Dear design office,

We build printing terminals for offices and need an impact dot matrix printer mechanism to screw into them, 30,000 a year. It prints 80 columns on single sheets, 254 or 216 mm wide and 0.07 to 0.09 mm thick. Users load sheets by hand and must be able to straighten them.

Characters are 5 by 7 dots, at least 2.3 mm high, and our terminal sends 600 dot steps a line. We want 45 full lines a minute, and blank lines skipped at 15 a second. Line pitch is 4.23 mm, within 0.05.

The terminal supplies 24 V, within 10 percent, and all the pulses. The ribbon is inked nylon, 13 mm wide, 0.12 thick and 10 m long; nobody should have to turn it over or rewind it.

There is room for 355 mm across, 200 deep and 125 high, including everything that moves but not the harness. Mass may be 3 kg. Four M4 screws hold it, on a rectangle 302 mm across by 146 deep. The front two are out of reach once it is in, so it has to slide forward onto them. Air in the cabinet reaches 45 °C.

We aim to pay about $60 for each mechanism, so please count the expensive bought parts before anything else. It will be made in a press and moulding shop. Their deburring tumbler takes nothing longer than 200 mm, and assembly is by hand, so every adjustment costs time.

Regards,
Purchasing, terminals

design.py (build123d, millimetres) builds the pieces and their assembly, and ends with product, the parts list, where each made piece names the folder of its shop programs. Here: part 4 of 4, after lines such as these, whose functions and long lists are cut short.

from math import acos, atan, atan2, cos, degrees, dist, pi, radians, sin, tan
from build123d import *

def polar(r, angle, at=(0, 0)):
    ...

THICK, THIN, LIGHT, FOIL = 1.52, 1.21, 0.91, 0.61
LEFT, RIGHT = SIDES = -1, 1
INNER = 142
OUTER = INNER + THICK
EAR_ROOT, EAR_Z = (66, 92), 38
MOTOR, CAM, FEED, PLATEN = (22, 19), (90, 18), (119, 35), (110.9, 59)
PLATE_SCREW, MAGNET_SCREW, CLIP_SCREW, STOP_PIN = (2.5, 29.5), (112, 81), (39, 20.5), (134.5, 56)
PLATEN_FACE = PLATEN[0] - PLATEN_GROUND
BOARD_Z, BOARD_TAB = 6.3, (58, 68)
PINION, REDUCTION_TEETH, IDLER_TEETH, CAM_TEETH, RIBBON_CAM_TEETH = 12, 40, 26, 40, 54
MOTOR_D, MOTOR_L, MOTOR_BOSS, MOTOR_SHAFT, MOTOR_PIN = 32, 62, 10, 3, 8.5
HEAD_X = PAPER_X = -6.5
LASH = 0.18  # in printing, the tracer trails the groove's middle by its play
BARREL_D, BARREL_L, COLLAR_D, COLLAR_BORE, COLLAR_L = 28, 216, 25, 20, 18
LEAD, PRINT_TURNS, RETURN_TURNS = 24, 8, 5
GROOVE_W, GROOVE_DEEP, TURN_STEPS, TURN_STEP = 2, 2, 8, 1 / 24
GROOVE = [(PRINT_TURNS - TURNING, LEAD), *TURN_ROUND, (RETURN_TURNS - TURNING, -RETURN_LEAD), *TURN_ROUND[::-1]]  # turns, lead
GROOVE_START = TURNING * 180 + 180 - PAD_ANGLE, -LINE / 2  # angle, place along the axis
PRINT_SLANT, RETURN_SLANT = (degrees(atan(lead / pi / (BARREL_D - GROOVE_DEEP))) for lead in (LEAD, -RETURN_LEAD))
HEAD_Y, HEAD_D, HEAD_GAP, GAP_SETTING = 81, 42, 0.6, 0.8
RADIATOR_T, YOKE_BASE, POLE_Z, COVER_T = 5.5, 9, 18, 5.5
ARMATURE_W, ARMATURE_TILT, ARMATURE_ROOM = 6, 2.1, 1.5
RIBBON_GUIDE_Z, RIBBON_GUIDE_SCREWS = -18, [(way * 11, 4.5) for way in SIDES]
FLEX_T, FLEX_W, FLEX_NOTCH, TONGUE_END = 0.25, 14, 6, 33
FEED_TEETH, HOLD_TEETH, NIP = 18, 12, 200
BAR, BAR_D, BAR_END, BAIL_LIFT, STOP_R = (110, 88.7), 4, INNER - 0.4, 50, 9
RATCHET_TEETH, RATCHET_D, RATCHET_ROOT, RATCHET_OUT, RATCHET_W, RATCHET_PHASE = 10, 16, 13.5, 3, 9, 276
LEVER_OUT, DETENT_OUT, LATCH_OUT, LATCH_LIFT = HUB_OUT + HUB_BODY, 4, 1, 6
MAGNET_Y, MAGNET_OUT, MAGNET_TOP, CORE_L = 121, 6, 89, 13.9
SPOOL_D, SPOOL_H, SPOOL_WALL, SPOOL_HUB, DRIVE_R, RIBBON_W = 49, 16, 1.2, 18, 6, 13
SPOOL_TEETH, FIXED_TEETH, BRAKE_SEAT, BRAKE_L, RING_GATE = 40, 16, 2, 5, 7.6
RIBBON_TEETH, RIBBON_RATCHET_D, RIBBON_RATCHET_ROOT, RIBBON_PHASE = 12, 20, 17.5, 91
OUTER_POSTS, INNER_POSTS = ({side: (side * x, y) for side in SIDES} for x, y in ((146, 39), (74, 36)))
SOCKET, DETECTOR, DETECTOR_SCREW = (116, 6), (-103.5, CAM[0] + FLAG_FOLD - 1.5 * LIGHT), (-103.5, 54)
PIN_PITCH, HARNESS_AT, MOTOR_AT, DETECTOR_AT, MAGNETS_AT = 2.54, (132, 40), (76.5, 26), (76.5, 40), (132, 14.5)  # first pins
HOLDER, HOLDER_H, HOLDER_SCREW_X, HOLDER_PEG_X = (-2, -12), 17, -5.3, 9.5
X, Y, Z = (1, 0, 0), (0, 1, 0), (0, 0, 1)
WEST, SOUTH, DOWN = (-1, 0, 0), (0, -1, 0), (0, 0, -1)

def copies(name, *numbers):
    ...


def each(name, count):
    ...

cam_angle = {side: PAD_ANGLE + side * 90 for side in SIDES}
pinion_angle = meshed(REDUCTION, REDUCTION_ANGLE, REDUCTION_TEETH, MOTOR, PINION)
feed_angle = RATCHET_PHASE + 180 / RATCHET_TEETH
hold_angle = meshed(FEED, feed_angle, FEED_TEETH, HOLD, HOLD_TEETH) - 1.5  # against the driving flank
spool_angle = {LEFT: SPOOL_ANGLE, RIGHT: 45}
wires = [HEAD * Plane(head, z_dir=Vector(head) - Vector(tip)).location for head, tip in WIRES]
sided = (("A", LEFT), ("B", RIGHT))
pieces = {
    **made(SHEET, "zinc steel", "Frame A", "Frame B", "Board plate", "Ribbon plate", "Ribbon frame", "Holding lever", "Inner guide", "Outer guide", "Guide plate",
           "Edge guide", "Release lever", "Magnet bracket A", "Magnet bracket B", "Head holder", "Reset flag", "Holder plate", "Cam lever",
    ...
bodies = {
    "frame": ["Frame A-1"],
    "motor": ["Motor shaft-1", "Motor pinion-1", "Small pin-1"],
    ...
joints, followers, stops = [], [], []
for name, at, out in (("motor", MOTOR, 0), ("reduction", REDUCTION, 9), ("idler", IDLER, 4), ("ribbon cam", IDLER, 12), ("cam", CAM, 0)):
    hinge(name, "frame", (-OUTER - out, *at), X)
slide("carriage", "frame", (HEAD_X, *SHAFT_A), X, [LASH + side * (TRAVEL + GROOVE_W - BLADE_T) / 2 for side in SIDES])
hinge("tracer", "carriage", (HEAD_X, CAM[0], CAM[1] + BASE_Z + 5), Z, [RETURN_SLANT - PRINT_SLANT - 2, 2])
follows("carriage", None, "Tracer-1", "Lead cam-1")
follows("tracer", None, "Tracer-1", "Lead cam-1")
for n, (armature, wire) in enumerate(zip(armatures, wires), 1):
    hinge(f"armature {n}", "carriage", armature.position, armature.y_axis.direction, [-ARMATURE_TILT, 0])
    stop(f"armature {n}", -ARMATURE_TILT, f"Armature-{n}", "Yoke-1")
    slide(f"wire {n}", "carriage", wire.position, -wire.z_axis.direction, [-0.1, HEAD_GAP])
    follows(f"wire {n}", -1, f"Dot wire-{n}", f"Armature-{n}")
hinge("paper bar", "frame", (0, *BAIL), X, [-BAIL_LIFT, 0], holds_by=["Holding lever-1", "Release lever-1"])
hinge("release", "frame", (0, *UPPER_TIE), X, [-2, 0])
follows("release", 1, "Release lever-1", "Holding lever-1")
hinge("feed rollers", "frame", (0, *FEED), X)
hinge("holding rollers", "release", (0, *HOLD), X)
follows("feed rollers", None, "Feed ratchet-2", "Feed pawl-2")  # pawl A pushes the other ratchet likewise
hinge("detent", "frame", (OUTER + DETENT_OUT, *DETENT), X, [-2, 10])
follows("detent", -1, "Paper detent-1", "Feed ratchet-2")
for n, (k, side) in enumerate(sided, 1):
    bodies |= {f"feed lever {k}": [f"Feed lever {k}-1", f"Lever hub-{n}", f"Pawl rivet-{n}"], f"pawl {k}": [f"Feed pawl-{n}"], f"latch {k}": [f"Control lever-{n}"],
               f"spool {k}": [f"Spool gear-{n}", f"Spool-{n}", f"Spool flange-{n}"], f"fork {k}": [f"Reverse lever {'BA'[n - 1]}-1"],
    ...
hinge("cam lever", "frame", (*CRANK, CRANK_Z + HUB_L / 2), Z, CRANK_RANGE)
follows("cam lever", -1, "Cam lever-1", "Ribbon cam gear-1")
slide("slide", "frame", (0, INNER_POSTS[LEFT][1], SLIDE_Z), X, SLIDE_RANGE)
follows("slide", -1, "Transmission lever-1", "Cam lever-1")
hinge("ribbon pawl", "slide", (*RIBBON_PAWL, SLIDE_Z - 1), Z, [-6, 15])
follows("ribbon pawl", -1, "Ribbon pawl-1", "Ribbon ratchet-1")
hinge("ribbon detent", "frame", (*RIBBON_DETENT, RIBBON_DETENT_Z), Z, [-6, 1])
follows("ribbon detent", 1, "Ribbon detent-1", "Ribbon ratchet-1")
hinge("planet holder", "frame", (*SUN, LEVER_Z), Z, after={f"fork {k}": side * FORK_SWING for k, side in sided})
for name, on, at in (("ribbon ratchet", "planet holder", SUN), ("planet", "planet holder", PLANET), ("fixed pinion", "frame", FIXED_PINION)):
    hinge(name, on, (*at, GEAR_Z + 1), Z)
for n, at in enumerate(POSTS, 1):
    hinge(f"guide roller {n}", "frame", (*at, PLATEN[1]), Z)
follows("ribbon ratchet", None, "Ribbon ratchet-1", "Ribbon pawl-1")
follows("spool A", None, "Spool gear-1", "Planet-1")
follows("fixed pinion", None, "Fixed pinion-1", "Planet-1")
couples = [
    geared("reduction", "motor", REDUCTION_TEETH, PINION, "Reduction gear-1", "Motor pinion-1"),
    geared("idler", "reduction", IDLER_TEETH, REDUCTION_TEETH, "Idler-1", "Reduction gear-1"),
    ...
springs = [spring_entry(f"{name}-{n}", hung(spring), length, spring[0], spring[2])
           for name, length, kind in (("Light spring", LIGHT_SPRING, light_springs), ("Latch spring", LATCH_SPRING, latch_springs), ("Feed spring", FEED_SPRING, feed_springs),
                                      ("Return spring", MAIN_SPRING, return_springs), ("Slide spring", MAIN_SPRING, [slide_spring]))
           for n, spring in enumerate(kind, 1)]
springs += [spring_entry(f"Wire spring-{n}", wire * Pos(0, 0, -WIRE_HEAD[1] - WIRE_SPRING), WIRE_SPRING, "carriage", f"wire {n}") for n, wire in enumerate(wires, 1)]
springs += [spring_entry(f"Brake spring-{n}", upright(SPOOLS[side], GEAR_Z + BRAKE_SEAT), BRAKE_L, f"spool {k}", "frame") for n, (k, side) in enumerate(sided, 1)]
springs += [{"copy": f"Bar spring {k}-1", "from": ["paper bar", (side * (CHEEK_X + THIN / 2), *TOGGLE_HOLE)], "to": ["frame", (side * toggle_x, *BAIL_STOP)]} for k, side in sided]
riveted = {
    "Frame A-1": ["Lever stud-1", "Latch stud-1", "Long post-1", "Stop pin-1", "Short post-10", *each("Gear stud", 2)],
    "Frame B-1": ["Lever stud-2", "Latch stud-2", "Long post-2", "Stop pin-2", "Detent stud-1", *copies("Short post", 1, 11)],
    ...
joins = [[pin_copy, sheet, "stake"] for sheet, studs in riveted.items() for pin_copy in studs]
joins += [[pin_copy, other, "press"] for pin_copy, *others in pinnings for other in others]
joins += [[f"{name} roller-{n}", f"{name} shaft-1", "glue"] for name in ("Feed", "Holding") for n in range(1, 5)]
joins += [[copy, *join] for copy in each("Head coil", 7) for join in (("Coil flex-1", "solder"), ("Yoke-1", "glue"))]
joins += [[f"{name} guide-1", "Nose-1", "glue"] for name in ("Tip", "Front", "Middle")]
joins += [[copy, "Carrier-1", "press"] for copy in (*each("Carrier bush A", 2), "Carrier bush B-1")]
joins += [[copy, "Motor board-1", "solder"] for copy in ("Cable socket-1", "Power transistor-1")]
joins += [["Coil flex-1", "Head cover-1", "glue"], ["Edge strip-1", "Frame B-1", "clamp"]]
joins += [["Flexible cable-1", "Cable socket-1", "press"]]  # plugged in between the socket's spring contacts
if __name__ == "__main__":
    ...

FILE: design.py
    # The spools' flanges are welded on by ultrasound; a spool sits on its gear's pins, and an edge guide hangs in a groove
    for n, (k, side) in enumerate(sided, 1):
        joins += [[f"Cam bush-{n}", f"Frame {k}-1", "press"], [f"Feed bush-{n}", f"Frame {k}-1", "press"], [f"Short post-{7 + n}", f"Frame {k}-1", "stake"],
                  [f"Magnet coil-{n}", f"Magnet core-{n}", "glue"], [f"Spool flange-{n}", f"Spool-{n}", "weld"], [f"Spool-{n}", f"Spool gear-{n}", "rests"], [f"Edge guide-{n}", f"Pivot shaft-{n}", "rests"]]

    # Order of assembly

    def put(what, way=None, travel=30):
        return {"put": [what] if isinstance(what, str) else what, **({"from": way, "travel": travel} if way else {})}

    def group(name, *steps):
        return {"group": name, "steps": steps}

    def pair(name, travel=30, first=1, inward=1):
        """The left and the right copy, each from its own side."""
        return [put(f"{name}-{first + n}", (side * inward, 0, 0), travel) for n, side in enumerate(SIDES)]

    def radial(angle):
        return (0, *polar(1, angle))

    def led(what, *path):
        return put(what) | {"path": path}

    order = [
        group("frame A", put("Frame A-1"), put(riveted["Frame A-1"], WEST), put(["Cam bush-1", "Feed bush-1", "Short post-8"], X)),
        group("frame B", put("Frame B-1"), put(riveted["Frame B-1"], X), put(["Cam bush-2", "Feed bush-2", "Short post-9"], WEST), put("Edge strip-1", DOWN)),
        *[group(f"{name} shaft", put(f"{name} shaft-1"), put(copies(f"{name} roller", 2, 1), WEST, 100), put(copies(f"{name} roller", 3, 4), X, 100))
          for name in ("Feed", "Holding")],
        group("paper unit", put("Inner guide-1"), put("@Feed shaft", Z, 60), put("Outer guide-1", DOWN, 60), put("Guide plate-1", WEST, 40),
              put("Guide plate-2", X, 40), put("Feed gear-1", X, 40), put("Pin-3", radial(feed_angle)), put(each("Guide shaft", 2), X, 300), put(each("Guide ring", 4), Y),
              put(copies("Release ring", 1, 3), Y), put("@Holding shaft", radial(NIP)), put("Holding gear-1", X, 40), put("Small pin-2", radial(hold_angle)),
              *pair("Release lever"), put(copies("Release ring", 2, 4), Y)),
        # The cam shaft lies in V-blocks beside the collars, which take the force of pressing its pins
        group("lead cam", put("Cam shaft-1"), put("Lead cam-1", X, 300), *pair("Cam collar", 70), put(each("Barrel pin", 2), radial(cam_angle[LEFT]))),
        *[group(f"pivot {n}", put(f"Pivot shaft-{n}"), led(f"Edge guide-{n}", (0, 0, 4.5), (0, -15, 0))) for n in (1, 2)],
        group("ledge", put("Writing ledge-1"), put("Holding lever-1", Z), *pair("Short post", 10, 2, -1), put("Paper bar-1", X, 300), put(each("Bar ring", 2), SOUTH),
              *[put(f"Bar spring {k}-1", (-side, 0, 0), 8) for k, side in sided], put(each("Bar shim", 2), Y),
              *[led(f"@pivot {n}", (-5 * side, 0, 0), (0, 30, 0)) for n, side in enumerate(SIDES, 1)]),
        group("board plate", put("Board plate-1"), put("Reset detector-1", Z), put("Detector screw-1", Z), put("Mica washer-1", Z)),
        group("board", put("Motor board-1"), put(["Cable socket-1", "Power transistor-1"], Z)),
        group("cable", put("Cable holder-1"), put("Flexible cable-1", DOWN)),
        *[group(f"wire {n}", put(f"Dot wire-{n}"), put(f"Wire spring-{n}", -wire.z_axis.direction, 50)) for n, wire in enumerate(wires, 1)],
        group("nose", put("Nose-1"), put("Tip guide-1", Y), *[put(f"{name} guide-1", SOUTH) for name in ("Front", "Middle", "Wire")],
              *[put(f"@wire {n}", wire.z_axis.direction, 50) for n, wire in enumerate(wires, 1)]),
        group("head body", put("Radiator-1"), put("@nose", Y), put(each("Nose screw", 2), Y), put("Yoke-1", SOUTH), put("Head holder-1", Y, 50), put(each("Yoke screw", 2), Y),
              put("Coil flex-1", SOUTH), put(each("Head coil", 7), SOUTH), put("Ribbon guide-1", Y), put(each("Guide screw", 2), Y)),
        # The cover stays in its nest, pockets up, until the body has shut the armatures in and is screwed to it
        group("head", put("Head cover-1"), put("Armature ring-1", Y), put(each("Armature", 7), Y), put("@head body", Y), put("Cover screw-1", SOUTH)),
        group("carriage", put("Carrier-1"), *pair("Carrier bush A"), put("Carrier bush B-1", X), put("Tracer-1", DOWN), put("Tracer ring-1", SOUTH), put("Reset flag-1", Z),
              put(each("Flag screw", 2), Z), put("@head", Z, 60), put(each("Head screw", 2), Z)),
        group("cam lever", put("Cam lever-1"), put("Lever hub-3", Z)),
        *[step for n, (k, side) in enumerate(sided, 1) for step in (
            group(f"feed lever {k}", put(f"Feed lever {k}-1"), put(f"Lever hub-{n}", (-side, 0, 0)),
                  *[put(f"{name}-{n}", (side, 0, 0)) for name in ("Feed pawl", "Pawl rivet", "Light spring")]),
            group(f"magnet {k}", put(f"Magnet bracket {k}-1"), put(f"Magnet core-{n}", DOWN), put(f"Magnet coil-{n}", DOWN)),
            group(f"tension {k}", put(f"Tension lever-{n}"), put(f"Tension post-{n}", Z), put(f"Tension roller-{n}", Z), put(f"Roller ring-{4 + n}", SOUTH)),
            group(f"spool {k}", put(f"Spool-{n}"), put(f"Spool flange-{n}", Z)))],
        group("planet", put("Planet holder-1"), put("Wave washer-1", Z), put("Planet-1", Z), put("Planet rivet-1", Z)),
        group("slide", put("Transmission lever-1"), put("Ribbon pawl-1", DOWN), put("Ribbon pawl rivet-1", DOWN), put("Light spring-8", DOWN)),
        group("ribbon frame", put("Ribbon frame-1"), put(riveted["Ribbon frame-1"], Z), put(["Reverse lever A-1", "Reverse lever B-1"], Z), put(copies("Ribbon ring", 4, 5), Y),
              put("@tension A", Z, 40), put("@tension B", Z, 40), put(copies("Light spring", 4, 5, 6, 7), Z), put("@planet", Z),
              put(each("Spool gear", 2), Z), put("Ribbon ratchet-1", Z), put("Fixed pinion-1", Z), put("Ribbon ring-3", SOUTH, 12),
              put(each("Brake spring", 2), Z), put(each("Brake washer", 2), Z),
              *[put(f"Brake ring-{n}", (*polar(1, spool_angle[side] - 90), 0), 12) for n, side in enumerate(SIDES, 1)]),
        group("ribbon unit", put("Ribbon plate-1"), put(riveted["Ribbon plate-1"], Z), put("@cam lever", Z, 40), put("Ribbon ring-1", X, 10),
              put("@ribbon frame", SOUTH, 80), *pair("Ribbon frame screw", 15), put("Slide spring-1", Z), put("@slide", Z), put("Ribbon detent-1", Z),
              put(["Roller ring-7", "Ribbon ring-2"], SOUTH, 12), put("Light spring-9", X, 8), put("Roller washer-1", Z), put("Roller washer-2", Z),
              put(each("Guide roller", 4), Z), put(each("Roller ring", 4), SOUTH, 8)),
        put("@paper unit"), put("@ledge", Z, 50), put("@frame A", WEST, 40), put("@lead cam", X, 40), put("Platen-1", X), put("@board plate", X),
        put("@carriage", Z, 90), put(["Carrier shaft A-1", "Carrier shaft B-1"], X, 200), put("@frame B", X, 40), put(each("Return spring", 2), DOWN),
        put("Spigot washer-1", WEST), put(copies("Spigot washer", 2, 3), X), put(copies("Shaft screw", 1, 2, 3, 4), WEST), put([*copies("Shaft screw", 5, 6, 7, 8), "Platen screw-1"], X),
        # The board plate is pinned; then the shims at frame B are picked to leave the lead cam less than 0.1 of end play
        put(copies("Pin", 4, 5), Z, 6), *pair("Cam shim"), put(each("Cam ring", 2), SOUTH, 8),
        put(["Motor-1", "Motor shaft-1"], X), put(each("Motor screw", 2), WEST),
        put("Cam gear-1", WEST), put("Feed cam-1", X), put("Pin-1", radial(cam_angle[LEFT] + 180), 15), put("Pin-2", radial(cam_angle[RIGHT] + 180), 15),
        put("Idler-1", WEST), put("Reduction gear-1", WEST), put("Ribbon cam gear-1", WEST), put(each("Gear ring", 2), DOWN, 8),
        put("Motor pinion-1", WEST), put("Small pin-1", radial(pinion_angle), 12),
        *pair("Feed ratchet"), put(copies("Small pin", 3, 4), radial(feed_angle), 14),
        put("Paper detent-1", X), put("Lever ring-5", SOUTH, 8), put("Light spring-3", X),
        put("@feed lever A", WEST), put("@feed lever B", X), put(each("Lever ring", 2), Y, 8), *pair("Feed spring"), *pair("Control lever"), put(copies("Lever ring", 3, 4), SOUTH, 8),
        put("@magnet A", WEST), put("@magnet B", X), *pair("Magnet screw"), *pair("Pivot screw"), put(each("Latch spring", 2), SOUTH, 8),
        put("@board", SOUTH, 70), put(each("Board screw", 2), DOWN), put("Transistor screw-1", Z), put("Harness clip-1", X), put("Clip screw-1", X), put("@cable", Z),
        led("@ribbon unit", (0, 0, 5), (0, -25, 0), (0, 0, 50)), *pair("Plate screw"), put("Holder plate-1", DOWN), put("Holder screw-1", Z),
        put("@spool A", Z), put("@spool B", Z), {"put": each("Ribbon", 2), "in_place": "wound"},
    ]

    stroke = 360 * RIBBON_CAM_TEETH / PINION  # cam degrees to a ribbon stroke

    def groove(cam):
        turns, x = (cam / 360 + GROOVE[0][0] / 2) % (PRINT_TURNS + RETURN_TURNS), GROOVE_START[1] + LASH
        for length, lead in GROOVE:
            x, turns = x + lead * min(length, max(turns, 0)), turns - length
        return x

    def run(cam, seconds, **more):
        slant = degrees(atan((groove(cam + 1) - groove(cam - 1)) / radians(1) / (BARREL_D - GROOVE_DEEP)))
        teeth = cam // stroke + min(1, 2 * (cam % stroke) / stroke)
        ribbon = -teeth * 360 / RIBBON_TEETH
        moves = {"motor": cam * CAM_TEETH / PINION, "carriage": groove(cam), "tracer": slant - PRINT_SLANT,
                 "ribbon ratchet": ribbon, "spool A": ribbon * PINION / SPOOL_TEETH, "fixed pinion": -ribbon * PINION / FIXED_TEETH}
        return {"move": moves | {name.replace("_", " "): value for name, value in more.items()}, "seconds": seconds, "steady": True}

    def strike(angle):
        return {f"armature_{n}": angle for n in range(1, 8)}

    def turn_round(cam):
        return [run(cam + angle, 0.05) for angle in (30, 60, 90, 120)]

    show = [{"move": {"paper bar": -BAIL_LIFT}, "seconds": 0.6}, {"move": {"paper bar": 0}, "seconds": 0.5},
            run(810, 1, **strike(-ARMATURE_TILT)), run(1380, 0.75, **strike(0)), *turn_round(1380), run(1620, 0.2), run(1860, 0.3), run(1890, 0.1, latch_B=LATCH_LIFT),
            run(2070, 0.25, feed_rollers=-360 / RATCHET_TEETH), run(2250, 0.25), run(2270, 0.1, latch_B=0), run(2430, 0.2), run(3180, 0.9), *turn_round(3180),
            run(4050, 0.9), run(4680, 0.75)]

    def cable(d, finish, *through):
        return {"d": d, "finish": finish, "through": [point if isinstance(point[0], str) else ("frame", *point) for point in through]}

    def terminal(first, row, column=0):
        return (first[0] + column * PIN_PITCH, first[1] - row * PIN_PITCH, BOARD_Z), Z

    # The harness: 24 V, two grounds, stop, reset, timing, two feed magnets, seven dots and three head commons
    cables, colours = [], ("light grey plastic", "white plastic", "dark grey plastic", "light grey plastic", "black plastic")
    for n in range(18):
        u, v = polar(*((2.35, 30 * n) if n < 12 else (1.2, 60 * n + 15)))
        cables.append(cable(1.2, colours[n % 5], terminal(HARNESS_AT, n // 2, n % 2), ((OUTER, 39 - n, 10 + n % 2 * 1.5), X), ((154 + u, 46 + v, 9 + v), (0.2, 1, 0.1)),
                            ((153 + u, 66 + 1.5 * v, 21), Z), ((OUTER + 4.2 + u, 44, CLIP_SCREW[1] + 11 - v), SOUTH), ((OUTER + 4.2 + u, 34, CLIP_SCREW[1] + 11 - v), SOUTH),
                            ((156 + u, 30 + v, 22 + u), (1, 0.1, -0.6)), ((168, 28 + 1.3 * u, 15 + 1.3 * v), (1, -0.5, -0.5)),
                            ((184 + 1.4 * v, 14.5 + 1.4 * v, 8 - 1.4 * u), (1, -1.2, -0.35)), ((201 - 1.6 * u, -9 - u, 4 - 1.3 * v), (1, -1.4, -0.1))))
    # Motor, tachogenerator, detector and feed magnets
    for n in range(4):
        run = [((x, 36 - 1.5 * n, 14), WEST) for x in (55, -55)]
        cables.append(cable(1.2, colours[n], terminal(MOTOR_AT, n), *run, ((MOTOR_L - INNER, MOTOR[0] + 3 * (1.5 - n), 12), WEST)))
    for n in range(3):
        cables.append(cable(1, colours[n], terminal(DETECTOR_AT, n), ((60, 44 - n, 11), WEST), ((-75, 58 - n, 10), (-1, 0.3, 0)),
                            ((DETECTOR[0] + 3.5, DETECTOR[1] + 1.5 - 1.5 * n, BOARD_Z + THICK + 1.5), WEST)))
    for n in range(4):
        side, gap = SIDES[n // 2], 1.1 * n
        coil = (side * (OUTER + MAGNET_OUT + n % 2 * 2 - 1), MAGNET_Y + 4.4, MAGNET_TOP - 10), SOUTH
        run = [((OUTER + 1.5, 151.5, 2.5 + gap), (-0.3, 1, 0)), ((0, 153, 3 + gap), WEST), ((-146, 152, 12 + gap), Z)] if side == LEFT else [((OUTER + 4, 149 + gap, 12), Z)]
        cables.append(cable(1, colours[n], terminal(MAGNETS_AT, n // 2, n % 2), ((OUTER, 18.5 + gap, 8), X), ((OUTER + 4, 45, 2.5 + gap), Y), ((OUTER + 2 + gap, 105, 2.5), Y),
                            ((OUTER + 2 + gap, 135, 2.5), Y), *run, ((side * 148, 149 + gap, 50), (0, -0.1, 1)), ((side * 149, 138 + gap, 74), (0, -1, 0.7)), coil))
    for n in range(20):
        z, ear, tip = PLATEN[1] + (n - 9.5) * RIBBON_W / 20, (OUTER_POSTS[RIGHT][0] + 3, EAR_ROOT[1] + 0.4), PLATEN_FACE - HEAD_GAP / 2
        left, right = ([("frame", (side * ear[0], ear[1], z), (1, -side * 0.07, 0)), ("carriage", (HEAD_X + side * 16, HEAD_Y - RIBBON_GUIDE_Z + 2.6, z), (1, -side * 0.1, 0)),
                        ("carriage", (HEAD_X + side * 4.5, tip, z), X)] for side in SIDES)
        cables.append(cable(RIBBON_W / 20, "black fabric", *left, *right[::-1]))
    # The flexible cable stands on edge, in a loop 160 long that rolls along under the ribbon plate
    for n in range(5):
        z, tongue = PLATEN[1] - TONGUE_END + 1 + n, HEAD_Y - POLE_Z + 0.5
        cables.append(cable(1, "#b8862e plastic", ((HOLDER[0] - 9.15, HOLDER[1] + 5, z), Y), ((12, 19, z), X), ((42, 19, z), X),
                            *[("carriage", (HEAD_X + x, tongue, z), WEST) for x in (46, FLEX_W / 2)]))

    product = {
        "name": "Impact dot matrix printer mechanism", "yearly": 30000, "part_of": "printing terminal",
        "pieces": pieces, "bodies": bodies, "joins": joins, "joints": joints, "stops": stops, "couples": couples, "followers": followers, "springs": springs,
        "bends": [[f"Ribbon-{n}", other] for n in (1, 2) for other in (f"Tension roller-{n}", f"Reverse lever {'BA'[n - 1]}-1")],
        "cables": cables, "order": order, "show": show,
        "spec": {"volts": 24, "watts": 30, "size": [320, 180, 95], "grams": 2500},
    }
